Hand-over after the visit to the solar combiner box builder.

They need a two-pole DIN rail PV fuse holder: one pole in the plus lead of a string, one in the minus. It takes 10 x 38 PV fuse links (caps 10.3 mm across, 38 mm over all) at 1000 V DC and 32 A. Expect 200,000 holders a year.

**Fit.** Rail 35 x 7.5 to IEC 60715. Two 18 mm modules wide, 36 mm at most. Up to 95 mm long with everything that sticks out. The box's cover plate lies 42 mm in front of the rail's lips and has a 46 mm slot; nothing may stand over 60 mm in front of the lips when shut. Rails may run upright, and an unwired holder must not slide down. It comes off with a screwdriver.

**Wires.** One at each end of a pole, 2.5 to 10 mm², rigid or fine-stranded (gauge 5.3 mm). Their fitters use size 2 cross drivers set to 2 N m.

**Changing a fuse.** The string is switched off first. One finger, without tools and with no more than 50 N, must part both leads together and close them again. The holder must stay open by itself. Somebody will pull with 100 N at the end of travel, and it must survive.

**Safety.** IP20 shut, open and in between. 8 mm through air and 14 mm along surfaces between the poles, from live metal to the rail, and from a withdrawn fuse to its contacts.

**Surroundings.** Inside a closed box, -30 to +70 °C.

**Our side.** We make moulded and stamped wiring devices. Our moulds can have two moving side cores at most, and the line lays parts in from one side only.

# The design

**What the brief loads**

Four loads set the sizes. The fuse current is 32 A. A screw tightened to 2 N m pulls about 2000 N, taking M5 and a torque factor of 0.2: 2 / (0.2 x 0.005). The 100 N pull on the open holder is multiplied by a lever. The fourth load is 1000 V, which asks for distance and barriers in a body only 18 mm wide.

**Two like poles, not one wide body**

A single 36 mm housing with a middle wall would have two rooms that open on opposite sides, and our line lays parts in from one side. So I make two like poles, each 18 mm wide, and join them. Every pole part then runs at 400,000 a year or more, which carries moulds and progressive dies.

Each pole is a deep base with a 2 mm cover. A split in the middle would cut every seat in two; here the base holds the contacts and terminals whole, and the cover shuts them in. Rivets would put metal through the live room: a bare 3 mm rivet with 8 mm of air round it claims a 19 mm circle. The cover is therefore welded ultrasonically, and both pieces are PA6-GF30 V0.

The pole is 78 mm long, with shoulders 42 mm high and a nose 45 mm long for the plate's slot. The link lies along the pole under the nose, and a terminal sits under each shoulder.

**Getting the fuse out with one finger**

A drawer pulled straight out puts the full grip of both clips on the finger. A tilting carrier gives leverage: the handle's tip is 32.6 mm from the pivot, while the upper clip resists at about 24.4 mm, a gain of 1.3. The carrier wins.

The fuse slopes 10 degrees down toward the pivot and lies deep, so that both caps should leave their clips before a finger can reach one. The clips face roughly the way their caps travel: the upper opens outward, the lower along the pole. The carrier turns 55 degrees, and the fuse then slides out endwise. Its cap stands 5.5 mm out of the pocket, enough to take hold of.

The carrier's spine is 8.4 mm wide and the caps are 10.3 mm, so the jaws reach the caps on both sides. A tapered finger on the carrier carries a cross bar, which cams on both side walls push in by 0.9 mm. A steep flank at each end of the cam holds the carrier open or shut.

A 3 mm brass pin pressed into both handles makes the carriers move together.

**The pull at the open stop**

At the tip, 100 N works at 32.6 mm; the toe that stops the carrier works at 21 mm. The toe takes 100 x 32.6 / 21 = 155 N. Added as vectors, the two forces put about 200 N on the pivot, or 100 N on each 3 mm stub. With the load 1.3 mm from the wall, that is 130 / 2.65 = 49 MPa. The toe hooks under the head of a rib that also stands as a barrier between the clips.

**Copper for current, steel for grip**

Phosphor bronze would make a one-piece spring clip, but it conducts about a sixth as well as copper. I use silver-plated copper, 0.8 mm thick. The tail is 8.6 mm wide: 32 / 6.9 = 4.6 A/mm². The longer strip loses about 0.07 W.

Copper relaxes when it is hot and stressed, so a 0.5 mm stainless spring straddles each pair of jaws and gives most of the grip. I estimate a little over 20 N a jaw. The upper jaws close in by 4 degrees above the cap's middle and help to hold the carrier shut.

**A terminal that spares fine strands**

A screw that turns on the wire cuts fine strands. Here it turns on the contact's tail, and a steel cage rises and squeezes the wire from below. The cage opens 5.5 mm for the 5.3 mm gauge. Its 1.6 mm strip overlaps at the top, so the thread has 3.2 mm of steel, four turns.

The screw's head is 7.8 mm across under a 7.5 mm well, so it can't fall out. Shelves under the head take the driver's push. The wire's throat is 6.8 x 7 mm, too small for a test finger to pass.

**Holding an upright rail**

A fixed hook reaches 2.2 mm behind one lip, and a sliding acetal latch catches the other. A springy arm moulded on the base would save two pieces, but it would relax under steady load at 70 °C. A coil spring keeps its force.

A 40 degree wedge on the latch meets the lip about 0.56 mm before the latch's own stop, so the spring presses the rail and not the housing. The spring's rate is 1.16 N/mm, and 3.33 mm of compression gives 3.9 N. Over two poles, two faces and friction of 0.15, that holds 2.3 N; the holder weighs 1.4 N with its fuses.

Each pole has its own latch, so a screwdriver in one eye would free only one of them. A steel bar, 2 mm wide and 1 mm thick, therefore joins the two tabs. It is pressed into one latch and has 0.4 mm of play either way in the other, so that each wedge can seat. If both stay square, one latch drawn back by its full 2.6 mm takes the other at least 2.6 - 0.4 = 2.2 mm along, which is as far as it reaches behind the lip. But each latch has 0.4 mm of side play over some 21 mm of guide, and can turn by 0.4 / 21 = 0.019. Over the 25 mm from the eye to the other latch's far corner, that costs up to 25 x 0.019 = 0.5 mm. A 35 mm rail gives back 0.4 mm in its 35.4 mm recess, so the corner may still catch by 0.1 mm. The screwdriver holds both back while the holder is tipped off.

**What the tools ask of the shapes**

The base's mould opens across the pole. Ribs, rooms and wire windows run that way, with 0.6 degree of draft. Only the two screw wells need side cores, which is our limit. The windows are open toward the cover, whose tongues close them. The carrier parts in its middle plane and needs one side core, for the fuse's pocket. The latch needs two, for the bar's slots in its sides.

Contacts and cages come from progressive dies; the clip springs are sheared from narrow strip and formed. The latch bar is cropped from strip. Screws are cold headed and thread rolled. The fuse links are bought.

**Order of assembly**

Each contact gets its spring, grease, cage and screw. Both sets are laid in the base. The carrier gets its fuse, goes on its stub open and is swung shut. The latch and its spring follow, then the cover is welded on. One pole is turned over, two snap clips, the handle pin and the latch bar go in from its other side, and the second pole is pressed on. A laser then marks the handles.

**Check against the brief**

- Volume: not shown. The processes suit 200,000 a year, but cavities and cycle times must be worked out.
- Moulds and line: met, with two side cores at most and parts laid in from one side.
- Width: to be tested. It is 36 mm as drawn, right at the limit, with nothing left for tolerances. Each pole must be drawn thinner than 18 mm, and the width after welding must be gauged.
- Length: met, 82.5 mm with the latch's tab, 85.1 with the latch drawn back.
- Plate and front: met. The shoulders are 37 mm and the handle 53.9 mm in front of the lips; the nose is 45 mm in a 46 mm slot.
- Rail: the sizes fit. Release is to be tested: through the bar, one screwdriver draws both latches back, but a corner of the second may still catch the lip by 0.1 mm, so the latches' 2.6 mm stroke must first be lengthened by more than that. Grip on an upright rail is to be tested; the sum above leaves a modest margin.
- Wire size: met, 5.5 mm of opening for a 5.3 mm gauge, closing to 0.11 mm for thin wires.
- Driver: met, the screws have a size 2 cross, and the driver's 6 mm shank passes the 7.5 mm well and, just, the gap of some 6.1 mm between the ledges below it.
- 2 N m: missed on loosening, since a screw run back that hard should break its ledges at about 1 N m; the last paragraph says what is needed. Tightening is to be tested. I estimate that the cage gives way at about 3500 N, against 2000 N.
- 50 N at the handle: to be tested. Estimates are 26 N to open and 36 N to shut with greased jaws. Dry jaws take about twice that and would miss, so the grease is part of the design.
- Both leads together: met through the pin. Staying open: to be tested; the detent should hold both carriers against about 5 N.
- 100 N pull: to be tested. With the pin sharing the load, I estimate 65 MPa in the carrier against 66 allowed, which leaves no real margin. One carrier alone would exceed it, so the carrier's most stressed section must be thickened before release.
- IP20: to be tested. The closest place is the wire window, where the finger should stop about 0.5 mm short.
- Distances: missed during the swing. At about 30 degrees the fuse is only some 2.4 mm from the lower clip. The full 8 mm returns only near the open stop, so the carrier must be swung in one move with the string off. The cam is hollow near 30 degrees and can hold the carrier there, so a laser marks one handle "string off first" and the other "isolated only at the open stop", in letters 2 mm high. Marks don't cure this: the cam needs a crest there instead of its hollow, so that the carrier can't rest halfway, and the buyer has yet to say whether the 8 mm applies during the swing. The other air and surface distances are to be measured on first mouldings.
- 32 A and -30 to +70 °C: to be tested for heating, and for the handle's force at both ends of the range, since it depends on the grease.

Two weak spots remain. Jaws formed half a degree too open lose about a quarter of their grip, so clip force is gauged in production. A power driver set to 2 N m must not run a screw back against its open stop, whose ledges should give way at about 1 N m. The fitters use just that setting, so before release the screw must be made to stop in the steel cage before its head meets the ledges. Only 0.11 mm is free for that stop under the cage's thread, so the thread must end higher up to keep the wire's opening, and cage and shaft must be tested at 2 N m. Still to be worked out are how the stop gets under the thread, since the screw goes in from above, and how many turns of thread are left. The model doesn't have this stop yet, nor does it show the laser's marks on the handles.

design.py (build123d, millimetres) builds the pieces and their assembly, and ends with product, the parts list, where each made piece names the folder of its shop programs. Its other words: bodies: what moves as one, the first standing still; joins: how the copies of a body hold; joints: a tree, each at 0 in the pose drawn; after: joints that move first; holds_by: the pair that keeps a setting, or hand, or load; lifts_off: kept on by its weight, or free to be pulled out; flexible: thin and springy; stops: copies that meet at the end of a range; couples: gears, screws, belts and cables; followers: pushed along until they touch; springs: their two ends; order: each copy with the way it comes from, and how far; show: about six seconds of the product at work; stands: false if it is held, hung or bolted down; mounted: what a wall, door or bench holds; comes_out: pulls right out; limbs: a latch, tab or flap that bends as part of its piece; yearly: how many are made in a year; spec: the ratings, loads, sizes and flows of such a product; tools: tool points with their payload.

FILE: design.py
"""Two-pole DIN rail holder for 10 x 38 PV fuse links, 1000 V DC, 32 A.

Each pole is drawn about its own middle: x across it, y along it, z up from its back."""
from functools import cache
from math import cos, radians, sin, tan

from build123d import *


# Housing
POLE, LENGTH, SHOULDER, NOSE, TOP = 18, 78, 42, 45, 55
SIDE, DRAFT, PLAY = 2, 0.6, 0.2
WALL, END_WALL, RIB, ROOT_FILLET, DECK_Z = 1.6, 2.3, 1.3, 0.3, 18
HALF, END, INSIDE = POLE / 2, LENGTH / 2, POLE / 2 - SIDE
INNER_END, CEILING = END - END_WALL, SHOULDER - WALL
SLOPE = tan(radians(DRAFT))
FOOT_Y, FOOT_ANGLE = -24, 30
COVER_EDGE, BASE_EDGE = 1.2, 0.5
OPENING_Y = 15.2  # far edge of the carrier's opening
NOTCH_FROM, NOTCH_TO, NOTCH_LEAN = -9, 0, 1
WELL_D, WELL_CHAMFER = 7.5, 0.4
MOUTH_W, MOUTH_Z, TONGUE_Z = 10.2, (17, 27.5), 15.3
THROAT_W, THROAT_Z, FUNNEL_L = 6.8, (17, 24), 1.5  # it stops the test finger of IEC 61032 short of the metal
GROOVE_X, GROOVE_Z, GROOVE_PITCH, GROOVE_W, GROOVE_DEPTH = -2.9, 34.6, 2.6, 1.1, 0.45
GANG_Y, GANG_Z, RECESS_D, RECESS_DEPTH = 22, 12.5, 7, 1.1
GANGS = [(-GANG_Y, GANG_Z), (GANG_Y, GANG_Z)]
GANG_HOLE, GANG_TUBE, GANG_DEPTH = 3.3, 5.3, 7  # square tubes for the ganging clips
PEG_Y, PEG_Z, PEG_D, PEG_L, PEG_BOSS = 15, 11.4, 2.4, 3, 5  # they locate the cover for welding
LEAD_IN, SEAM = 0.4, 0.05  # chamfer of pegs and stubs; play of the cover in the base
BEAD_W, BEAD_H, BEAD_ANGLE = 0.36, 0.3, 30  # the cover's energy director, drawn as moulded: it melts into the base

# DIN foot, for the hat rail 35 x 7.5 of IEC 60715
RAIL_W, RAIL_Z, LIP_SLOT, HOOK_REACH = 35.4, 5, 1.2, 2.2
LATCH_REACH, LATCH_STROKE, LATCH_Z = 2.2, 2.6, (1.45, RAIL_Z - LIP_SLOT)
WEDGE_Y, WEDGE_L, WEDGE_H, WEDGE_ANGLE = 16.5, 1.9, 0.65, 40  # it meets the rail's lip before the latch meets its stop
LUG_Y, LUG_L, TAB_L, EYE_W, EYE_L = 24.6, 1.8, 4.5, 5.5, 2
COIL_D, COIL_WIRE, COIL_TURNS, COIL_FREE = 3, 0.4, 11, 13
COIL_Y, COIL_Z = LUG_Y + LUG_L, LATCH_Z[1] + COIL_D / 2
COIL_L = INNER_END - INSIDE * SLOPE - COIL_Y
POCKET_Z = LATCH_Z[1] + COIL_D + 2 * PLAY
BAR_W, BAR_T, BAR_GRIP, BAR_PLAY = 2, 1, 3, 0.4  # the bar joins both latches; its play in one of them lets each wedge seat
BAR_L, BAR_Y, BAR_Z = 2 * (SIDE + BAR_GRIP) + PLAY, END + BAR_W / 2 + 2 * PLAY, sum(LATCH_Z) / 2

# Fuse link 10 x 38 of IEC 60269-6; it slopes down toward the pivot, u along it and v across
CAP_D, CAP_L, FUSE_D, FUSE_L = 10.3, 9.5, 10, 38
FUSE_AT, FUSE_SLOPE = (2.7, 34.5), 10  # so deep that both caps have left their clips before one rises to the rim
FUSE = Location(FUSE_AT, -FUSE_SLOPE)

# Carrier
CARRIER_END, HANDLE_TOP, HANDLE_TIP, TIP_R = 14, 58.9, -21, 0.9
ROOT_Y, ROOT_R, HANDLE_T = -5.8, 3.1, 2.9
ROOT = (ROOT_Y, HANDLE_TOP - ROOT_R)
CORE_HOLES, CORE_DEPTH = [(-9.3, 57.5, 1.2), (-15.3, 57.7, 1)], 2.5  # the smaller hole is 1 across for its core pin
PIVOT, STUB_D, STUB_L, HUB_D, WEB, OPEN = (9.5, 46.5), 3, 2.8, 5.8, 0.9, 55
BORE_D, SPINE_W, SPINE_H, SPINE_U = 10.6, 8.4, 13.6, (-13.5, 20.3)  # the outer cap stands 5.5 out of the pocket
BELLY_R, BELL, BELL_L = 6.6, 0.35, 1  # the pocket's mouth is belled for the step of the cap
SLEEVE_R, SLEEVE_U = 6.7, (-4, 13)  # with the carrier open, the sleeve makes the way from the fuse to either clip 8 long
BLEND_V, BLEND_R, BLEND_ANGLE = 3, 4, 20  # the sleeve's end runs out into the pocket's roof
GUIDE_R = 30.5  # the curved wall that pushes the fuse home
HOOD_SLOPE, HOOD_L, GUSSET_L = 28.5, 20, 11  # the hood closes the housing over the outer cap
TOE, BARRIER_U = 2, (16, 26.1)  # the open carrier's toe hooks under the head of the barrier
DETENT_R, DETENT_ANGLE, DETENT_D, FINGER_T, FINGER_L, FINGER_LEAN = 10, 25, 1.6, (1.5, 0.85), 12.4, 8  # the finger tapers, for even strain
CAM = [(11.2, 24.3), (9.9, 20.3), (10.6, -1), (9.9, -21.5), (10.9, -31.5)]  # (radius, angle) from the pivot: a steep flank at each end
PIN_D, PIN_L, PIN_GRIP, PIN_CHAMFER = 3, 16, 0.03, 0.3  # drawn plain; its knurl stands 0.2 over PIN_D and bites into the handles

# Terminals, for 2.5 to 10 mm2, rigid or flexible: gauge B6 of IEC 60947-1 is 5.3 across
SCREW_Y, HEAD_D, HEAD_H, HEAD_R = 31, 7.8, 3.1, 0.4
THREAD_D, PITCH, SHANK_L = 5, 0.8, 10.2
CROSS_L, CROSS_W, CROSS_DEPTH, SLOT_DEPTH, CONE_D, CONE_FOOT = 4.9, 1.1, 2.4, 1.2, 3.2, 2  # size 2 cross with straight wings
BLANK_D, TIP_CHAMFER = THREAD_D - 0.65 * PITCH, 0.5
CAGE_T, CAGE_R, CAGE_W, CAGE_L, CAGE_Z = 1.6, 0.8, 12.6, 7.8, 15.4  # its two laps hold four turns of thread
WIRE_ROOM, LAP_GAP, CORNER_GAP = 5.5, 0.05, 0.11  # the cage's round corners stop the tail CORNER_GAP, half a strand, short of floor and lap
SCORE_L, SCORE_W, SCORE_DEPTH, SCORE_PITCH = 4.4, 0.8, 0.2, 3.2  # serrations in the cage's floor
LEDGE, LEDGE_W, LEDGE_T, SHELF_T = 0.75, 5.6, 2.2, 1.1  # ledges over the head keep it in; shelves under it take the driver's push
SHAFT_Y = SCREW_Y - CAGE_L / 2 - 2 * PLAY

# Contacts: half-hard copper clips for the caps of a 10 x 38 link, each squeezed by a steel spring; the jaws get contact grease.
# FREE is how many degrees further a leg is bent than it sits
STRIP_T, STRIP_W, STRIP_R = 0.8, 8.6, 0.8
JAW_L, JAW_W, FLARE_L, FLARE, JAW_FREE = 6.8, 5.6, 1.4, 16, 0.7
LIP_L, LIP_ANGLE = 1.45, 4  # the upper jaws close in over the cap's middle and hold it home
CLAMP_T, CLAMP_W, CLAMP_R, CLAMP_L, CLAMP_GAP, CLAMP_FREE = 0.5, 4.6, 2, 7.2, 0.25, 6.6
JAW_ROOM, FENCE_H, FENCE_U, FENCE_V = 0.8, 1.4, -9.8, (-8.8, -1.3)  # the side walls are sunk beside the upper jaws and ribbed behind them, for 14 of creepage
TAIL_Z = CAGE_Z + CAGE_T + WIRE_ROOM + STRIP_T / 2
HEAD_Z = TAIL_Z + STRIP_T / 2 + SHANK_L
LEDGE_Z, SHELF_DROP = HEAD_Z + HEAD_H + 0.3, (INSIDE + HEAD_D / 2) * SLOPE
RISER_Y = SHAFT_Y - RIB - CLAMP_T - STRIP_T / 2 - PLAY
LOWER_Z, UPPER_U, UPPER_V, KNEE_U = 30.5, -16, -8, -20  # the upper clip is next to the handle

# Ganging clip
PRONG_T, BARB, BARB_L, BARB_PLAY, CLIP_T, COLLAR_W = 1, 0.4, 1.3, 0.15, 3, 6


def on_fuse(u, v):
    """The (y, z) of a point u along the fuse and v above its axis."""
    return tuple((FUSE * Pos(u, v)).position)[:2]


def toward(start, length, angle):
    """The point that lies length from start, at angle from the first axis."""
    return start[0] + length * cos(radians(angle)), start[1] + length * sin(radians(angle))


def across(x):
    """The plane of the side view, at x."""
    return Plane.YZ.offset(x)


def patch(a0, a1, b0, b1, mode=Mode.ADD):
    """A rectangle between limits, in the open sketch."""
    with Locations(((a0 + a1) / 2, (b0 + b1) / 2)):
        Rectangle(abs(a1 - a0), abs(b1 - b0), mode=mode)


def rounded(*points):
    """A polygon of (a, b) or (a, b, radius) corners, in the open sketch."""
    with BuildSketch() as shape:
        Polygon(*[p[:2] for p in points], align=None)
        for corner in points:
            if corner[2:]:
                fillet(shape.vertices().sort_by_distance(corner[:2])[0], corner[2])
    add(shape.sketch)


def bent(path, thickness, radius):
    """The section of a strip that is bent along its middle line, in the open sketch."""
    with BuildSketch() as shape:
        with BuildLine():
            FilletPolyline(*path, radius=radius + thickness / 2) if path[2:] else Line(*path)
        trace(line_width=thickness)
    add(shape.sketch)


def drafted(depth, mode=Mode.ADD, angle=DRAFT):
    """Extrudes the last sketch across the pole, narrowing by the mould's draft, in the open part."""
    prisms = []
    for prism in extrude(amount=depth, mode=Mode.PRIVATE).solids():
        root, *sides, _ = prism.faces().sort_by(Axis((0, 0, 0), (depth, 0, 0)))
        prisms.append(prism.draft(sides, Plane(root.center(), z_dir=(depth, 0, 0)), angle))
    add(prisms, mode=mode)


def corners(sketch):
    """The corners between straight edges that are long enough to be rounded."""
    ends = [v for e in sketch.edges().filter_by(GeomType.LINE) if e.length > 3 * ROOT_FILLET for v in e.vertices()]
    return [v for v in sketch.vertices() if ends.count(v) == 2]


def both_ways(path):
    """A path from the middle outward, with its mirror image."""
    return [(-a, *rest) for a, *rest in reversed(path)] + path


FOOT_Z = (END + FOOT_Y) * tan(radians(FOOT_ANGLE))
OUTLINE = [(-END, FOOT_Z, 3), (FOOT_Y, 0, 3), (END, 0, 4), (END, SHOULDER, 2.5), (NOSE / 2, SHOULDER, 0.8), (NOSE / 2, TOP, 2),
           (-NOSE / 2, TOP, 2.5), (-NOSE / 2, SHOULDER, 0.8), (-END, SHOULDER, 2.5)]
FUSE_PLANE = Plane((0, *FUSE_AT), x_dir=(1, 0, 0), z_dir=(0, -cos(radians(FUSE_SLOPE)), sin(radians(FUSE_SLOPE))))
OPENED = Pos(PIVOT) * Rot(Z=-OPEN) * Pos(-Vector(PIVOT)) * FUSE
TOE_U, TOE_V = SPINE_U[1] - TOE, -SPINE_H / 2 - TOE
BARRIER_V = TOE_V - 2 * PLAY
STOP_PEG = tuple((OPENED * Pos(TOE_U, BARRIER_V - PEG_BOSS / 2 - PLAY)).position)[:2]  # its boss backs the open stop
PEGS = [(-PEG_Y, PEG_Z), (PEG_Y, PEG_Z), STOP_PEG]
UPPER_SEAT = Pos(0, *on_fuse(UPPER_U, UPPER_V)) * Rot(X=-FUSE_SLOPE)
LOWER_SEAT = Pos(0, RISER_Y, LOWER_Z) * Rot(X=90)
DETENT, HOOD_ROOT = toward(PIVOT, DETENT_R, DETENT_ANGLE), (ROOT_Y, TOP - WALL)
FINGER_ROOT = toward(DETENT, -FINGER_L, 90 + FINGER_LEAN)
JAW_X = (CAP_D + STRIP_T) / 2
CRADLE = (JAW_X, JAW_X * tan(radians(LIP_ANGLE / 2)) - UPPER_V)
LIP = toward(CRADLE, LIP_L, 90 + LIP_ANGLE)
UPPER_JAW = [(JAW_X, 0), CRADLE, LIP, toward(LIP, FLARE_L, 90 - FLARE)]
LOWER_JAW = [(JAW_X, 0), (JAW_X, JAW_L), toward((JAW_X, JAW_L), FLARE_L, 90 - FLARE)]
KNEE, TAIL_END = on_fuse(KNEE_U, UPPER_V), SCREW_Y + CAGE_L / 2
UPPER_PATH = [on_fuse(UPPER_U, UPPER_V), KNEE, (-RISER_Y, KNEE[1]), (-RISER_Y, TAIL_Z), (-TAIL_END, TAIL_Z)]
LOWER_PATH = [(RISER_Y, LOWER_Z), (RISER_Y, TAIL_Z), (TAIL_END, TAIL_Z)]
CLAMP_X, CLAMP_Z = JAW_X + (STRIP_T + CLAMP_T) / 2, -(STRIP_T + CLAMP_T) / 2
CLAMP_PATH = [(CLAMP_X + CLAMP_GAP, CLAMP_Z), (CLAMP_X, CLAMP_Z + CLAMP_L)]
CAGE_X, LAP_Z = (CAGE_W - CAGE_T) / 2, 1.5 * CAGE_T + WIRE_ROOM + STRIP_T + CORNER_GAP
CAGE_TOP = LAP_Z + 1.5 * CAGE_T + LAP_GAP
CAGE_LEFT = [(-CAGE_X, CAGE_T / 2), (-CAGE_X, LAP_Z), (CAGE_X - CAGE_T / 2 - CAGE_R + 0.25, LAP_Z)]
CAGE_RIGHT = [(CAGE_X, CAGE_T / 2), (CAGE_X, LAP_Z + CAGE_T + LAP_GAP), (-CAGE_X, LAP_Z + CAGE_T + LAP_GAP)]


def rail_recess():
    """Recess and fixed hook of the DIN foot, in the open sketch."""
    hook_y, hook_z, edge = HOOK_REACH - RAIL_W / 2, RAIL_Z - LIP_SLOT, RAIL_W / 2
    rounded((hook_y - 1.5, -1), (edge + 4.6, -1), (edge, 3, 2), (edge, RAIL_Z), (-edge, RAIL_Z), (-edge, hook_z),
            (hook_y - 0.7, hook_z), (hook_y, hook_z - 0.7), (hook_y, 0.5, 1))


def wall_fittings(gap):
    """What stands inside each side wall, gap from the base's walls: pivot stub, detent cam, cage guides, creepage rib and ganging tubes."""
    cam, back = [toward(PIVOT, *point) for point in CAM], NOSE / 2 - WALL - gap
    shaft_z = (CAGE_Z - INSIDE * SLOPE + gap, HEAD_Z - SHELF_T - SHELF_DROP - gap)
    with BuildPart() as fittings:
        with BuildSketch(across(-INSIDE)):
            with Locations(PIVOT):
                Circle(STUB_D / 2)
        extrude(amount=STUB_L)
        chamfer(fittings.faces().sort_by(Axis.X)[-1].edges(), LEAD_IN)
        with BuildSketch(across(-INSIDE)):
            Polygon(*cam, (back, cam[-1][1]), (back, cam[0][1]), align=None)
        extrude(amount=INSIDE - SPINE_W / 2 - 2 * PLAY)
        for start, height in ((SHAFT_Y + gap, INSIDE - CAGE_W / 2 - PLAY), (TAIL_END + PLAY, INSIDE - CAGE_W / 2 + CAGE_T)):
            with BuildSketch(across(-INSIDE)):  # beside the cage, and before it, behind the tongue's seams
                patch(start, INNER_END - gap, *shaft_z)
                mirror(about=Plane.YZ)
            extrude(amount=height)
        with BuildSketch(across(-INSIDE)):
            with Locations(FUSE):
                patch(FENCE_U, FENCE_U + RIB, *FENCE_V)
        extrude(amount=FENCE_H)
        with BuildSketch(across(-INSIDE)):
            with Locations(*GANGS):
                RectangleRounded(GANG_TUBE, GANG_TUBE, 0.8)
        drafted(GANG_DEPTH - SIDE)
    return fittings.part


@cache
def jaw_room():
    """What is sunk into the inside of each side wall, beside the upper jaws."""
    with BuildPart() as room:
        with BuildSketch(across(-INSIDE)):
            with Locations(FUSE):
                patch(UPPER_U - JAW_W, FENCE_U - PLAY, UPPER_V, CAP_D / 2)
            with Locations(PIVOT):
                Circle(GUIDE_R - PLAY, mode=Mode.INTERSECT)
        extrude(amount=-JAW_ROOM)
    return room.part


@cache
def wall_cuts():
    """What is sunk into each side wall: ganging recesses with their square holes, and the notch for the handle's root."""
    floor = ROOT[1] - ROOT_R + 0.05
    with BuildPart() as cuts:
        with BuildSketch(across(-HALF)):
            with Locations(*GANGS):
                Circle(RECESS_D / 2)
        extrude(amount=RECESS_DEPTH)
        with BuildSketch(across(-HALF)):
            with Locations(*GANGS):
                Rectangle(GANG_HOLE, GANG_HOLE)
        drafted(GANG_DEPTH)
        with BuildSketch(across(-HALF)):
            Polygon((NOTCH_FROM, floor), (NOTCH_TO, floor), (NOTCH_TO + NOTCH_LEAN, TOP + 0.5), (NOTCH_FROM - NOTCH_LEAN, TOP + 0.5), align=None)
        extrude(amount=SIDE)
    return cuts.part


def tongues(gap=0):
    """The cover's tongues, which close the wire windows at the side."""
    jamb, back = -THROAT_W / 2 - gap, INNER_END - PLAY
    with BuildPart() as tongue:
        with BuildSketch(Plane.XY.offset(TONGUE_Z + gap)):
            Polygon((-INSIDE, back), (jamb, back), (jamb, END - FUNNEL_L), (-MOUTH_W / 2 - gap, END), (-INSIDE, END), align=None)
        extrude(amount=MOUTH_Z[1] - TONGUE_Z - 2 * gap)
        mirror(about=Plane.XZ)
    return tongue.part


@cache
def wells():
    """The two screw wells."""
    r, rim = WELL_D / 2, SHOULDER - WELL_CHAMFER - HALF * SLOPE
    with BuildPart() as well:
        with BuildSketch(Plane.YZ):
            with Locations((SCREW_Y, 0)):
                Polygon((0, CEILING - 0.5), (r, CEILING - 0.5), (r, rim), (r + 1, rim + 1), (0, rim + 1), align=None)
        revolve(axis=Axis((0, SCREW_Y, 0), (0, 0, 1)))
        mirror(about=Plane.XZ)
    return well.part


@cache
def base_outside():
    """The base before it is hollowed."""
    with BuildPart() as body:
        with BuildSketch(across(-INSIDE)):
            rounded(*OUTLINE)
        drafted(POLE - SIDE)
        fillet(body.faces().sort_by(Axis.X)[-1].edges(), BASE_EDGE)
        with BuildSketch(across(-INSIDE)):
            rail_recess()
        drafted(POLE - SIDE, Mode.SUBTRACT, -DRAFT)
        with BuildSketch(across(GROOVE_X)):
            with Locations((0, GROOVE_Z)), GridLocations(LENGTH, GROOVE_PITCH, 2, 3):
                RectangleRounded(2 * GROOVE_DEPTH, GROOVE_W, 0.3)
        drafted(HALF - GROOVE_X, Mode.SUBTRACT, -DRAFT)
    return body.part


def base_ribs():
    """The ribs inside the base, in side view."""
    floor, shelf, slot = CAGE_Z - INSIDE * SLOPE - 0.05, HEAD_Z - SHELF_DROP, STRIP_T / 2 + PLAY
    upper_back, lower_back = UPPER_V - slot, RISER_Y + slot
    keeper_u, seat, shank = UPPER_U - JAW_W / 2 - 2 * PLAY, CLAMP_W / 2 + PLAY, THREAD_D / 2 + 1.5 * PLAY
    with BuildSketch() as ribs:
        with Locations(FUSE):  # foot of the curved guide, which ends in the keeper of the upper clip
            patch(-END, keeper_u, UPPER_V + slot, CAP_D / 2)
        with Locations(PIVOT):
            Circle(GUIDE_R + WALL, mode=Mode.INTERSECT)
            Circle(GUIDE_R, mode=Mode.SUBTRACT)
        patch(-SHAFT_Y, SHAFT_Y, DECK_Z - RIB, DECK_Z)  # deck between the live parts and the rail
        for s in (-1, 1):  # cage shafts: floor, wall with a slot for the tail, keeper of the riser, shelves and ledges for the screw's head
            patch(s * (SHAFT_Y - RIB), s * END, floor - RIB, floor)
            patch(s * (SHAFT_Y - RIB), s * SHAFT_Y, floor, SHOULDER)
            patch(s * (SHAFT_Y - RIB), s * SHAFT_Y, TAIL_Z - slot - 0.1, TAIL_Z + slot + 0.1, Mode.SUBTRACT)
            patch(s * (RISER_Y - slot - RIB), s * (RISER_Y - slot), DECK_Z, LOWER_Z - JAW_W / 2 - 0.5)
            patch(s * SHAFT_Y, s * (SCREW_Y - shank), shelf - SHELF_T, shelf)
            patch(s * (SCREW_Y + shank), s * END, shelf - SHELF_T, shelf)
            patch(s * SHAFT_Y, s * (SCREW_Y - HEAD_D / 2 + LEDGE), LEDGE_Z, SHOULDER)
            patch(s * (SCREW_Y + HEAD_D / 2 - LEDGE), s * END, LEDGE_Z, LEDGE_Z + LEDGE_T)
            patch(s * (INNER_END - RIB), s * END, LEDGE_Z, SHOULDER)  # it ties the outer ledge to the ceiling
        patch(lower_back, SHAFT_Y, LOWER_Z + seat, SHOULDER)  # seat of the lower clip
        patch(lower_back, SHAFT_Y, LOWER_Z - seat - RIB, LOWER_Z - seat)
        with Locations(FUSE):  # seat of the upper clip
            patch(UPPER_U - seat - RIB, UPPER_U + seat + RIB, upper_back - CLAMP_T - RIB, upper_back)
            patch(UPPER_U - seat, UPPER_U + seat, upper_back - CLAMP_T, upper_back, Mode.SUBTRACT)
        foot = on_fuse(UPPER_U, upper_back - CLAMP_T - RIB / 2)
        patch(foot[0] - RIB / 2, foot[0] + RIB / 2, DECK_Z, foot[1])
        with Locations(OPENED):  # barrier between the clips, and its head
            patch(*BARRIER_U, BARRIER_V - RIB, BARRIER_V)
            patch(BARRIER_U[0], TOE_U - INSIDE * SLOPE, BARRIER_V, -SPINE_H / 2 - 2 * PLAY)
    return ribs.sketch


def make_base():
    floor, ribs = RAIL_Z + WALL, base_ribs()
    with BuildPart() as base:
        add(base_outside())
        with BuildSketch(across(-INSIDE)) as rooms:
            rounded((-INNER_END, FOOT_Z + 0.8), (FOOT_Y + 0.5, WALL), (-RAIL_W / 2 - WALL, WALL), (-RAIL_W / 2 - WALL, floor, 1),
                    (LUG_Y - WALL, floor), (LUG_Y - WALL, POCKET_Z + RIB, 1), (INNER_END, POCKET_Z + RIB), (INNER_END, CEILING, 0.8),
                    (NOSE / 2 - WALL, CEILING, 2), (NOSE / 2 - WALL, TOP - WALL), (OPENING_Y + 1.2, TOP - WALL), (OPENING_Y, TOP - 0.6),
                    (OPENING_Y, TOP + 1), (0, TOP + 1), (0, CEILING), (-INNER_END, CEILING, 0.8))
            with BuildSketch(mode=Mode.PRIVATE) as sweep:
                with Locations(PIVOT):
                    Circle(GUIDE_R)
                patch(-END, 1, CEILING - 1, TOP + 1, Mode.INTERSECT)
            add(sweep.sketch)
            add(ribs, mode=Mode.SUBTRACT)
            fillet(corners(rooms), ROOT_FILLET)
        drafted(2 * INSIDE, Mode.SUBTRACT)
        with BuildSketch(across(-INSIDE)):  # tunnel of the rail latch, room for its wedge and pocket of its spring
            patch(RAIL_W / 2 - 1, END + 1, LATCH_Z[0] - 0.25, LATCH_Z[1] + 0.25)
            patch(RAIL_W / 2 - 1, WEDGE_Y + WEDGE_L + LATCH_STROKE + 2 * PLAY, LATCH_Z[1], LATCH_Z[1] + WEDGE_H + 0.25)
            patch(LUG_Y - 2 * INSIDE * SLOPE, INNER_END, LATCH_Z[1], POCKET_Z)
        drafted(2 * INSIDE, Mode.SUBTRACT)
        with BuildSketch(across(INSIDE)):  # bosses for the cover's pegs
            with Locations(*PEGS):
                Circle(PEG_BOSS / 2)
        drafted(-2 * INSIDE)
        with BuildSketch(across(-INSIDE)):
            with Locations(*PEGS):
                Circle((PEG_D + PLAY) / 2)
        drafted(2 * INSIDE, Mode.SUBTRACT)
        for s in (-1, 1):  # wire windows
            for y, width, (low, high) in ((END, MOUTH_W, MOUTH_Z), (END - FUNNEL_L, THROAT_W, THROAT_Z), (INNER_END - PLAY, THROAT_W, THROAT_Z)):
                rise = (INSIDE + width / 2) * SLOPE
                with BuildSketch(Plane.XZ.offset(s * y)):
                    Polygon((-INSIDE, low), (width / 2, low + rise), (width / 2, high - rise), (-INSIDE, high), align=None)
            loft(ruled=True, mode=Mode.SUBTRACT)
        add([tongues(), wells()], mode=Mode.SUBTRACT)
        add(wall_fittings(-PLAY).mirror(Plane.YZ))
        with BuildSketch(across(INSIDE)):  # ties from the ganging tubes to the cage shafts
            patch(GANG_Y + GANG_HOLE / 2 + PLAY, SHAFT_Y, GANG_Z + 0.5, CAGE_Z - RIB / 2)
            mirror(about=Plane.YZ)
        drafted(SIDE - GANG_DEPTH + PLAY)
        add([wall_cuts().mirror(Plane.YZ), jaw_room().mirror(Plane.YZ)], mode=Mode.SUBTRACT)
    return base.part


def weld_paths():
    """The middle lines of the base's walls, on which the cover is welded."""
    end, nose, shaft, hook, lug = END - END_WALL / 2, (NOSE - WALL) / 2, SHAFT_Y - RIB / 2, -(RAIL_W + WALL) / 2, LUG_Y - WALL / 2
    shoulder, top, rail, pocket, floor, deck = SHOULDER - WALL / 2, TOP - WALL / 2, RAIL_Z + WALL / 2, POCKET_Z + RIB / 2, CAGE_Z - WALL / 2, DECK_Z - RIB / 2
    upper = [(end, MOUTH_Z[1]), (end, shoulder), (nose, shoulder)]
    paths = [[*upper, (nose, top), (OPENING_Y + WALL, top)], [*[(-y, z) for y, z in upper], (-nose, TOP - WALL)],
             [(-end, TONGUE_Z - 1.5), (-end, FOOT_Z + 0.2), (FOOT_Y + 0.2, WALL / 2), (hook, WALL / 2), (hook, rail), (lug, rail), (lug, pocket),
              (end, pocket), (end, TONGUE_Z - 1.5)],
             [(GANG_Y, LATCH_Z[0] / 2), (TAIL_END, LATCH_Z[0] / 2)], [(BEAD_W - shaft, deck), (shaft - BEAD_W, deck)]]
    for s in (-1, 1):
        paths += [[(s * end, floor), (s * shaft, floor), (s * shaft, TAIL_Z - 1)], [(s * shaft, TAIL_Z + 1), (s * shaft, CEILING)]]
    return paths


def make_cover():
    with BuildPart() as cover:
        with BuildSketch(across(-HALF)):
            rounded(*OUTLINE)
        extrude(amount=SIDE)
        fillet(cover.faces().sort_by(Axis.X)[0].edges(), COVER_EDGE)
        with BuildSketch(across(-HALF)):
            rail_recess()
        extrude(amount=SIDE, mode=Mode.SUBTRACT)
        with BuildSketch(across(-INSIDE)):  # energy director
            for path in weld_paths():
                bent(path, BEAD_W, BEAD_W)
        drafted(BEAD_H, angle=BEAD_ANGLE)
        add([wall_fittings(SEAM), tongues(SEAM)])
        with BuildSketch(across(-INSIDE)):  # pegs
            with Locations(*PEGS):
                Circle(PEG_D / 2)
        drafted(PEG_L)
        chamfer(cover.edges().filter_by_position(Axis.X, PEG_L - INSIDE - 0.01, PEG_L - INSIDE + 0.01).filter_by(GeomType.CIRCLE), LEAD_IN)
        with BuildSketch(across(-INSIDE)):  # ledges over the screw heads, each propped against the base's ceiling
            with Locations((0, LEDGE_Z)), GridLocations(2 * SCREW_Y, 0, 2, 1):
                patch(-LEDGE_W / 2, LEDGE_W / 2, 0, LEDGE_T)
                patch(-WALL / 2, WALL / 2, 0, CEILING - LEDGE_Z - SEAM)
        drafted(INSIDE - HEAD_D / 2 + LEDGE)
        add([wall_cuts(), jaw_room()], mode=Mode.SUBTRACT)
    return cover.part


def fuse_bore(length):
    """The pocket for the fuse, from its floor outward, with a belled mouth."""
    r, mouth = BORE_D / 2, FUSE_L / 2 - SPINE_U[0]
    with BuildPart() as bore:
        with BuildSketch(Plane.XZ):
            Polygon((0, 0), (r, 0), (r + (mouth - BELL_L) * SLOPE, mouth - BELL_L), (r + mouth * SLOPE + BELL, mouth),
                    (r + length * SLOPE + BELL, length), (0, length), align=None)
        revolve(axis=Axis.Z)
    return FUSE_PLANE.offset(-FUSE_L / 2).location * bore.part


def sleeve():
    """The sleeve round the middle of the fuse, before it is bored."""
    mouth, (front, back) = SPINE_U[0] + BELL_L, SLEEVE_U
    with BuildPart() as tube:
        with BuildSketch(FUSE_PLANE.offset(-back)):
            Circle(SLEEVE_R)
        extrude(amount=back - mouth)
        with BuildSketch(Plane.YZ):  # window for the upper jaws
            with Locations(FUSE):
                rounded((mouth, -HALF), (front, -HALF), (front, BLEND_V, BLEND_R), (mouth, BLEND_V + (front - mouth) * tan(radians(BLEND_ANGLE))))
        extrude(amount=HALF, both=True, mode=Mode.SUBTRACT)
    return tube.part


def make_carrier():
    tip = (HANDLE_TIP + TIP_R, HANDLE_TOP - TIP_R)
    roof = SPINE_H / 2
    with BuildPart() as carrier:
        with BuildSketch(Plane.YZ):  # spine, which passes between the jaws
            with Locations(FUSE):
                patch(*SPINE_U, -roof, roof)
        drafted(SPINE_W / 2)
        with BuildSketch(FUSE_PLANE):  # its underside is round, to stand clear of the upper jaws when open
            patch(-HALF, HALF, -HALF, 0)
            Circle(BELLY_R, mode=Mode.SUBTRACT)
        extrude(amount=FUSE_L, both=True, mode=Mode.SUBTRACT)
        with BuildSketch(Plane.YZ):  # handle
            with BuildLine():
                Polyline((ROOT_Y, HANDLE_TOP - HANDLE_T - 0.2), (tip[0], HANDLE_TOP - 2 * TIP_R))
                ThreePointArc((tip[0], HANDLE_TOP - 2 * TIP_R), (HANDLE_TIP, tip[1]), (tip[0], HANDLE_TOP))
                Polyline((tip[0], HANDLE_TOP), (ROOT_Y, HANDLE_TOP), (ROOT_Y, HANDLE_TOP - HANDLE_T - 0.2))
            make_face()
            with Locations(ROOT):
                Circle(ROOT_R)
        drafted(HALF - PLAY / 2)
        with BuildSketch(Plane.YZ):  # hood, face plate and hub
            with Locations(Location(HOOD_ROOT, HOOD_SLOPE)):
                patch(-HOOD_L, 0, 0, RIB)
            with Locations(PIVOT):
                Circle(GUIDE_R - 2 * PLAY, mode=Mode.INTERSECT)
                Circle(HUB_D / 2)
            rounded(HOOD_ROOT, (CARRIER_END, TOP - WALL), (CARRIER_END, TOP, 0.6), (ROOT_Y, TOP))
        drafted(INSIDE - PLAY)
        with BuildSketch(Plane.YZ):  # toe, two posts and the detent's finger
            with Locations(FUSE):
                patch(TOE_U, SPINE_U[1], TOE_V, 0)
            patch(ROOT_Y - WALL / 2, ROOT_Y + WALL / 2, FUSE_AT[1] + roof, TOP - WALL / 2)
            patch(PIVOT[0] - WALL / 2, PIVOT[0] + WALL / 2, FUSE_AT[1], TOP - WALL / 2)
            with Locations(Location(DETENT, FINGER_LEAN)):
                Polygon(*both_ways([(FINGER_T[0] / 2, -FINGER_L - 0.5), (FINGER_T[1] / 2, 0)]), align=None)
        drafted(SPINE_W / 2)
        with BuildSketch(Plane.YZ):  # web, with the gusset of the hood
            Polygon(on_fuse(SPINE_U[0] + BELL_L, roof - 0.5), (PIVOT[0], FUSE_AT[1]), (PIVOT[0], TOP - WALL / 2), (ROOT_Y, TOP - WALL / 2),
                    toward((ROOT_Y, TOP - WALL / 2), -GUSSET_L, HOOD_SLOPE), align=None)
        extrude(amount=WEB / 2)
        with BuildSketch(Plane.YZ):  # detent
            with Locations(DETENT):
                Circle(DETENT_D / 2)
        drafted(INSIDE - 2 * PLAY)
        with BuildSketch(Plane.YZ):
            with Locations(PIVOT):
                Circle((STUB_D + PLAY) / 2 - INSIDE * SLOPE / 2)
        drafted(INSIDE, Mode.SUBTRACT, -DRAFT)
        with BuildSketch(across(HALF)):  # hole for the handle pin
            with Locations(ROOT):
                Circle((PIN_D - PIN_GRIP) / 2)
        extrude(amount=-PIN_L / 2 - 0.1, mode=Mode.SUBTRACT)
        with BuildSketch(across(HALF)):
            for y, z, d in CORE_HOLES:
                with Locations((y, z)):
                    Circle(d / 2)
        extrude(amount=-CORE_DEPTH, mode=Mode.SUBTRACT)
        mirror(about=Plane.YZ)
        add(sleeve())
        add(fuse_bore(FUSE_L), mode=Mode.SUBTRACT)
    return carrier.part


def make_contact(jaw, path, seat):
    """A U-shaped clip on its seat, and the strip that leads from it to the terminal."""
    with BuildPart() as contact:
        with BuildSketch(Plane(seat * Plane.XZ.location)):
            bent(both_ways(jaw), STRIP_T, STRIP_R)
        extrude(amount=JAW_W / 2, both=True)
        with BuildSketch(Plane.YZ):
            bent(path, STRIP_T, STRIP_R)
        extrude(amount=STRIP_W / 2, both=True)
    return contact.part


def make_upper_contact():
    return make_contact(UPPER_JAW, UPPER_PATH, UPPER_SEAT)


def make_lower_contact():
    return make_contact(LOWER_JAW, LOWER_PATH, LOWER_SEAT)


def make_clip_spring():
    with BuildPart() as spring:
        with BuildSketch(Plane.XZ):
            bent(both_ways(CLAMP_PATH), CLAMP_T, CLAMP_R)
        extrude(amount=CLAMP_W / 2, both=True)
    return spring.part


def make_cage():
    with BuildPart() as cage:
        with BuildSketch(Plane.XZ):
            bent(CAGE_LEFT[::-1] + CAGE_RIGHT, CAGE_T, CAGE_R)
        extrude(amount=CAGE_L / 2, both=True)
        with Locations((0, 0, LAP_Z + CAGE_T / 2)):
            Cylinder(THREAD_D / 2, 3 * CAGE_T, mode=Mode.SUBTRACT)
        with Locations((0, 0, CAGE_T)), GridLocations(0, SCORE_PITCH, 1, 2):
            Box(SCORE_L, SCORE_W, 2 * SCORE_DEPTH, mode=Mode.SUBTRACT)
    return cage.part


def make_terminal_screw():
    r = THREAD_D / 2
    with BuildPart() as screw:
        with BuildSketch(Plane.XZ):
            rounded((0, -SHANK_L), (r - TIP_CHAMFER, -SHANK_L), (r, TIP_CHAMFER - SHANK_L), (r, -PITCH), (BLANK_D / 2, -PITCH), (BLANK_D / 2, 0, 0.2),
                    (HEAD_D / 2, 0, 0.2), (HEAD_D / 2, HEAD_H, HEAD_R), (CONE_D / 2, HEAD_H), (CONE_FOOT / 2, HEAD_H - CROSS_DEPTH), (0, HEAD_H - CROSS_DEPTH))
        revolve(axis=Axis.Z)
        with BuildSketch(Plane.XY.offset(HEAD_H)):
            Rectangle(CROSS_L, CROSS_W)
            Rectangle(CROSS_W, CROSS_L)
        extrude(amount=-CROSS_DEPTH, mode=Mode.SUBTRACT)
        with BuildSketch(Plane.XY.offset(HEAD_H)):
            Rectangle(2 * HEAD_D, CROSS_W)
        extrude(amount=-SLOT_DEPTH, mode=Mode.SUBTRACT)
    return screw.part


def make_rail_latch():
    low, high = LATCH_Z
    nose, half, trough = RAIL_W / 2 - LATCH_REACH, INSIDE - PLAY, COIL_D / 2 + PLAY
    with BuildPart() as latch:
        with BuildSketch(Plane.XY.offset(low)):
            rounded(*both_ways([(half, nose, 0.5), (half, END + TAB_L, 1.5)]))
            with Locations((0, END + PLAY + EYE_L / 2)):  # eye for a screwdriver
                RectangleRounded(EYE_W, EYE_L, 0.5, mode=Mode.SUBTRACT)
        extrude(amount=high - low)
        with BuildSketch(Plane.YZ):  # lead-in for the rail's lip
            Polygon((nose, low), (nose + LATCH_REACH, low), (nose, high - 0.35), align=None)
        extrude(amount=HALF, both=True, mode=Mode.SUBTRACT)
        with BuildSketch(Plane.YZ):  # wedge, which presses the rail against the fixed hook
            Polygon((WEDGE_Y, high), (WEDGE_Y + WEDGE_L, high), (WEDGE_Y + WEDGE_L, high + WEDGE_H),
                    (WEDGE_Y + WEDGE_H / tan(radians(WEDGE_ANGLE)), high + WEDGE_H), align=None)
        extrude(amount=half - 1, both=True)
        with BuildSketch(Plane.XY.offset(high)):  # trough for the spring; its ends are the stops
            patch(-trough - WALL, trough + WALL, LUG_Y, COIL_Y + COIL_L - LATCH_STROKE - (trough + WALL) * SLOPE)
            patch(-trough, trough, COIL_Y, END, Mode.SUBTRACT)
        extrude(amount=COIL_D - 0.1)
        for s, width in ((1, BAR_W - PIN_GRIP), (-1, BAR_W + 2 * BAR_PLAY)):  # slots for the bar: one grips it, the other leaves it play
            with BuildSketch(across(s * half)):
                with Locations((BAR_Y, BAR_Z)):
                    Rectangle(width, BAR_T + 2 * SEAM)
            extrude(amount=-s * BAR_GRIP, mode=Mode.SUBTRACT)
    return latch.part


def make_latch_spring():
    with BuildPart() as spring:
        with BuildSketch():
            Circle(COIL_D / 2)
            Circle(COIL_D / 2 - COIL_WIRE, mode=Mode.SUBTRACT)
        extrude(amount=COIL_L)
    return spring.part


def make_ganging_clip():
    outer, catch = GANG_HOLE / 2 - 0.1, GANG_DEPTH + BARB_PLAY
    inner, collar = outer - PRONG_T, RECESS_DEPTH - 0.1
    with BuildPart() as clip:
        with BuildSketch():
            rounded((0, 0), (0.5, 0), (0.5, inner, 0.4), (catch + BARB_L, inner), (catch + BARB_L, outer - PLAY), (catch + 0.3, outer + BARB),
                    (catch, outer + BARB), (catch, outer), (collar, outer), (collar, COLLAR_W / 2), (0, COLLAR_W / 2))
            mirror(about=Plane.YZ)
            mirror(about=Plane.XZ)
        extrude(amount=CLIP_T / 2, both=True)
    return clip.part


def make_handle_pin():
    with BuildPart() as pin:
        Cylinder(PIN_D / 2, PIN_L)
        chamfer(pin.edges().filter_by(GeomType.CIRCLE), PIN_CHAMFER)
    return pin.part


def make_latch_bar():
    with BuildPart() as bar:
        Box(BAR_L, BAR_W, BAR_T)
        chamfer(bar.edges().filter_by(Axis.X, reverse=True), PIN_CHAMFER)
    return bar.part


def make_fuse_link():
    with BuildPart() as fuse:
        with Locations((0, 0, (FUSE_L - CAP_L) / 2), (0, 0, (CAP_L - FUSE_L) / 2)):
            Cylinder(CAP_D / 2, CAP_L)
        rims = fuse.edges().filter_by(GeomType.CIRCLE).sort_by(Axis.Z)
        fillet([rims[0], rims[-1]], 0.5)
        Cylinder(FUSE_D / 2, FUSE_L - CAP_L)
    return fuse.part


POLES = [-HALF, HALF]
TERMINALS = [(x, y) for x in POLES for y in (-SCREW_Y, SCREW_Y)]

if __name__ == "__main__":
    base, cover, carrier, fuse = make_base(), make_cover(), make_carrier(), make_fuse_link()
    upper, lower, clamp, cage, screw = make_upper_contact(), make_lower_contact(), make_clip_spring(), make_cage(), make_terminal_screw()
    latch, coil, clip = make_rail_latch(), make_latch_spring(), make_ganging_clip()
    assembly = Compound(children=[
        *[Pos(X=x) * base for x in POLES],  # Base
        *[Pos(X=x) * cover for x in POLES],  # Cover
        *[Pos(X=x) * carrier for x in POLES],  # Carrier
        *[Pos(X=x) * upper for x in POLES],  # Upper contact
        *[Pos(X=x) * lower for x in POLES],  # Lower contact
        *[Pos(X=x) * seat * clamp for x in POLES for seat in (UPPER_SEAT, LOWER_SEAT)],  # Clip spring
        *[Pos(x, y, CAGE_Z) * cage for x, y in TERMINALS],  # Cage
        *[Pos(x, y, HEAD_Z) * screw for x, y in TERMINALS],  # Terminal screw
        *[Pos(X=x) * latch for x in POLES],  # Rail latch
        *[Pos(x, COIL_Y, COIL_Z) * Rot(X=-90) * coil for x in POLES],  # Latch spring
        *[Pos(0, *at) * clip for at in GANGS],  # Ganging clip
        Pos(0, *ROOT) * Rot(Y=90) * make_handle_pin(),  # Handle pin-1
        Pos(0, BAR_Y, BAR_Z) * make_latch_bar(),  # Latch bar-1
        *[Pos(X=x) * FUSE_PLANE.location * fuse for x in POLES],  # Fuse link
    ])

GREY, RESIN = "#c5d1d0 plastic", "PA6-GF30 V0"
AXIS = list(FUSE_PLANE.z_dir)
CONTACTS = [f"{end} contact-{n}" for n in (1, 2) for end in ("Upper", "Lower")]
LIFT = WIRE_ROOM - CORNER_GAP
TURNS = 360 * LIFT / PITCH


def terminal_steps(k):
    """The spring and the cage go on the contact, and the screw into the cage."""
    seat, way = (UPPER_SEAT, -1) if k % 2 else (LOWER_SEAT, 1)
    return {"group": f"terminal {k}", "steps": [
        {"put": [CONTACTS[k - 1]]},
        {"put": [f"Clip spring-{k}"], "from": list(-Plane(seat).z_dir), "travel": 12},
        {"put": [f"Cage-{k}"], "from": [0, way, 0], "travel": 14},
        {"put": [f"Terminal screw-{k}"], "from": [0, 0, 1], "travel": 20}]}


def pole_steps(n):
    """The terminals are laid into the base; the carrier goes on its stub open and is swung shut; the cover shuts them in."""
    side = {"from": [-1, 0, 0], "travel": 20}
    return {"group": f"pole {n}", "steps": [
        {"put": [f"Base-{n}"]},
        *[step for k in (2 * n - 1, 2 * n) for step in (terminal_steps(k), {"put": [f"@terminal {k}"], **side})],
        {"group": f"loaded carrier {n}", "steps": [
            {"put": [f"Carrier-{n}"]}, {"put": [f"Fuse link-{n}"], "from": AXIS, "travel": 45}]},
        {"put": [f"@loaded carrier {n}"], "turn": {"at": [0, *PIVOT], "axis": [-1, 0, 0], "angle": OPEN}, **side},
        {"group": f"catch {n}", "steps": [{"put": [f"Rail latch-{n}"]}, {"put": [f"Latch spring-{n}"], "from": [0, 0, 1], "travel": 8}]},
        {"put": [f"@catch {n}"], **side},
        {"put": [f"Cover-{n}"], **side}]}


product = {
    "name": "Two-pole DIN rail PV fuse holder",
    "yearly": 200000,
    "pieces": {
        "Base": {"folder": "base", "material": RESIN, "finish": GREY},
        "Cover": {"folder": "cover", "material": RESIN, "finish": GREY},
        "Carrier": {"folder": "carrier", "material": RESIN, "finish": GREY},
        "Upper contact": {"folder": "upper_contact", "material": "copper ETP", "finish": "silver", "flexible": True},
        "Lower contact": {"folder": "lower_contact", "material": "copper ETP", "finish": "silver", "flexible": True},
        "Clip spring": {"folder": "clip_spring", "material": "stainless spring steel 301", "finish": "stainless steel", "flexible": True},
        "Cage": {"folder": "cage", "material": "steel DC01", "finish": "zinc steel",
                 "threads": [{"male": False, "d": THREAD_D, "pitch": PITCH, "from": [0, 0, CAGE_TOP], "to": [0, 0, LAP_Z - CAGE_T / 2]}]},
        "Terminal screw": {"folder": "terminal_screw", "material": "bolt steel 23MnB4", "finish": "zinc steel",
                           "threads": [{"male": True, "d": THREAD_D, "pitch": PITCH, "from": [0, 0, -PITCH], "to": [0, 0, -SHANK_L]}]},
        "Rail latch": {"folder": "rail_latch", "material": "acetal (POM)", "finish": GREY},
        "Latch spring": {"folder": "latch_spring", "material": "stainless steel 304", "finish": "stainless steel"},
        "Ganging clip": {"folder": "ganging_clip", "material": "PA6 V0", "finish": GREY},
        "Handle pin": {"folder": "handle_pin", "material": "brass C260", "finish": "brass"},
        "Latch bar": {"folder": "latch_bar", "material": "stainless steel 304", "finish": "stainless steel"},
        # The link's body is porcelain, but its caps are plated copper
        "Fuse link": {"bought": "fuse link 10x38 gPV 32 A 1000 V DC", "finish": "white ceramic", "material": "porcelain", "grams": 9},
    },
    "bodies": {
        "housing": ["Base-1", "Base-2", "Cover-1", "Cover-2"],
        "carriers": ["Carrier-1", "Carrier-2", "Handle pin-1"],
        **{f"fuse {n}": [f"Fuse link-{n}"] for n in (1, 2)},
        "latch 1": ["Rail latch-1", "Latch bar-1"],
        "latch 2": ["Rail latch-2"],
        **{f"screw {k}": [f"Terminal screw-{k}"] for k in (1, 2, 3, 4)},
        **{f"cage {k}": [f"Cage-{k}"] for k in (1, 2, 3, 4)},
    },
    "joins": [
        # Ultrasonic: on an energy director along the outer walls, the deck and the cage shafts
        *[[f"Cover-{n}", f"Base-{n}", "weld"] for n in (1, 2)],
        *[[f"Ganging clip-{k}", wall, "snap"] for k in (1, 2) for wall in ("Base-1", "Cover-2")],
        *[["Handle pin-1", f"Carrier-{n}", "press"] for n in (1, 2)],
        ["Latch bar-1", "Rail latch-1", "press"],  # it has play in the other latch
    ],
    "joints": [
        {"name": "tilt", "type": "hinge", "on": "housing", "moves": "carriers", "at": [0, *PIVOT], "axis": [-1, 0, 0], "range": [0, OPEN],
         "holds_by": ["Carrier-1", "Base-1"]},  # each carrier's finger rides on cams of both base and cover
        *[{"name": f"fuse {n}", "type": "slide", "on": "carriers", "moves": f"fuse {n}", "at": [x, *FUSE_AT], "axis": AXIS, "range": [0, FUSE_L],
           "comes_out": True, "lifts_off": True, "after": {"tilt": OPEN}} for n, x in enumerate(POLES, 1)],
        *[{"name": f"latch {n}", "type": "slide", "on": "housing", "moves": f"latch {n}", "at": [x, COIL_Y, LATCH_Z[1]], "axis": [0, 1, 0],
           "range": [0, LATCH_STROKE]} for n, x in enumerate(POLES, 1)],
        *[{"name": f"screw {k}", "type": "hinge", "on": "housing", "moves": f"screw {k}", "at": [x, y, HEAD_Z], "axis": [0, 0, -1],
           "range": [0, TURNS]} for k, (x, y) in enumerate(TERMINALS, 1)],
        *[{"name": f"cage {k}", "type": "slide", "on": "housing", "moves": f"cage {k}", "at": [x, y, CAGE_Z], "axis": [0, 0, 1],
           "range": [0, LIFT]} for k, (x, y) in enumerate(TERMINALS, 1)],
    ],
    "couples": [
        *[{"follows": f"cage {k}", "drive": f"screw {k}", "ratio": PITCH / 360, "between": [f"Cage-{k}", f"Terminal screw-{k}"]} for k in (1, 2, 3, 4)],
        {"follows": "latch 2", "drive": "latch 1", "ratio": 1, "between": ["Rail latch-2", "Latch bar-1"]},
    ],
    "stops": [
        *[{"joint": f"fuse {n}", "at": 0, "between": [f"Fuse link-{n}", f"Carrier-{n}"]} for n in (1, 2)],
        *[{"joint": "tilt", "at": at, "between": ["Carrier-1", "Base-1"]} for at in (0, OPEN)],
        *[{"joint": f"cage {k}", "at": 0, "between": [f"Cage-{k}", f"Base-{(k + 1) // 2}"]} for k in (1, 2, 3, 4)],
        *[{"joint": f"cage {k}", "at": LIFT, "between": [f"Cage-{k}", contact]} for k, contact in enumerate(CONTACTS, 1)],
        *[{"joint": f"latch {n}", "at": at, "between": [f"Rail latch-{n}", f"Base-{n}"]} for n in (1, 2) for at in (0, LATCH_STROKE)],
    ],
    "limbs": [{"name": f"detent {n}", "of": f"Carrier-{n}", "at": [0, *FINGER_ROOT], "axis": [1, 0, 0], "range": [0, 6],
               "box": [[-INSIDE, DETENT[0] - DETENT_D, FINGER_ROOT[1] + 1], [INSIDE, FINGER_ROOT[0] + FINGER_T[0], DETENT[1] + 1]]} for n in (1, 2)],
    "followers": [{"joint": f"detent {n}", "between": [f"detent {n}", f"Base-{n}"], "toward": -1} for n in (1, 2)],
    "springs": [{"copy": f"Latch spring-{n}", "from": [f"latch {n}", [x, COIL_Y, COIL_Z]], "to": ["housing", [x, COIL_Y + COIL_L, COIL_Z]]}
                for n, x in enumerate(POLES, 1)],
    "order": [
        pole_steps(1), {"put": ["@pole 1"]},
        {"put": ["Ganging clip-1", "Ganging clip-2", "Handle pin-1", "Latch bar-1"], "from": [1, 0, 0], "travel": 12},
        pole_steps(2), {"put": ["@pole 2"], "from": [1, 0, 0], "travel": 12},
    ],
    "show": [
        {"move": {"tilt": OPEN}, "seconds": 1.2},
        {"move": {"fuse 1": 30, "fuse 2": 30}, "seconds": 1},
        {"move": {"fuse 1": 0, "fuse 2": 0}, "seconds": 1},
        {"move": {"tilt": 0}, "seconds": 1.2},
        {"move": {"screw 1": TURNS, "screw 3": TURNS, "latch 1": LATCH_STROKE}, "seconds": 1.2},
        {"move": {"screw 1": 0, "screw 3": 0, "latch 1": 0}, "seconds": 0.8},
    ],
    "stands": False, "mounted": ["Base-1", "Base-2"],
    "spec": {
        "size": [2 * POLE, LENGTH + TAB_L, HANDLE_TOP], "volts": 1000, "amps": 32, "ka": 20, "watts_lost": 7,
        "ip": 20,
        "mates": [*[[f"Base-{n}", "DIN foot", [x, 0, RAIL_Z], [0, 0, 1]] for n, x in enumerate(POLES, 1)],
                  *[[f"Upper contact-{n}", "holder 10x38", [x, *FUSE_AT], AXIS] for n, x in enumerate(POLES, 1)]],
        "grams": 140,
        "work": [{"drive": "screw 1", "by": "hand", "out": "cage 1", "travel": LIFT}],
        "loads": [{"joint": "screw 1", "newton_metres": 2}, {"joint": "tilt", "newtons": 100}],  # tightening; a hand's full force
        "swap": {"pull": AXIS, "grip": "Carrier-1", "release": "tilt", "live": False, "tools": False},
    },
}
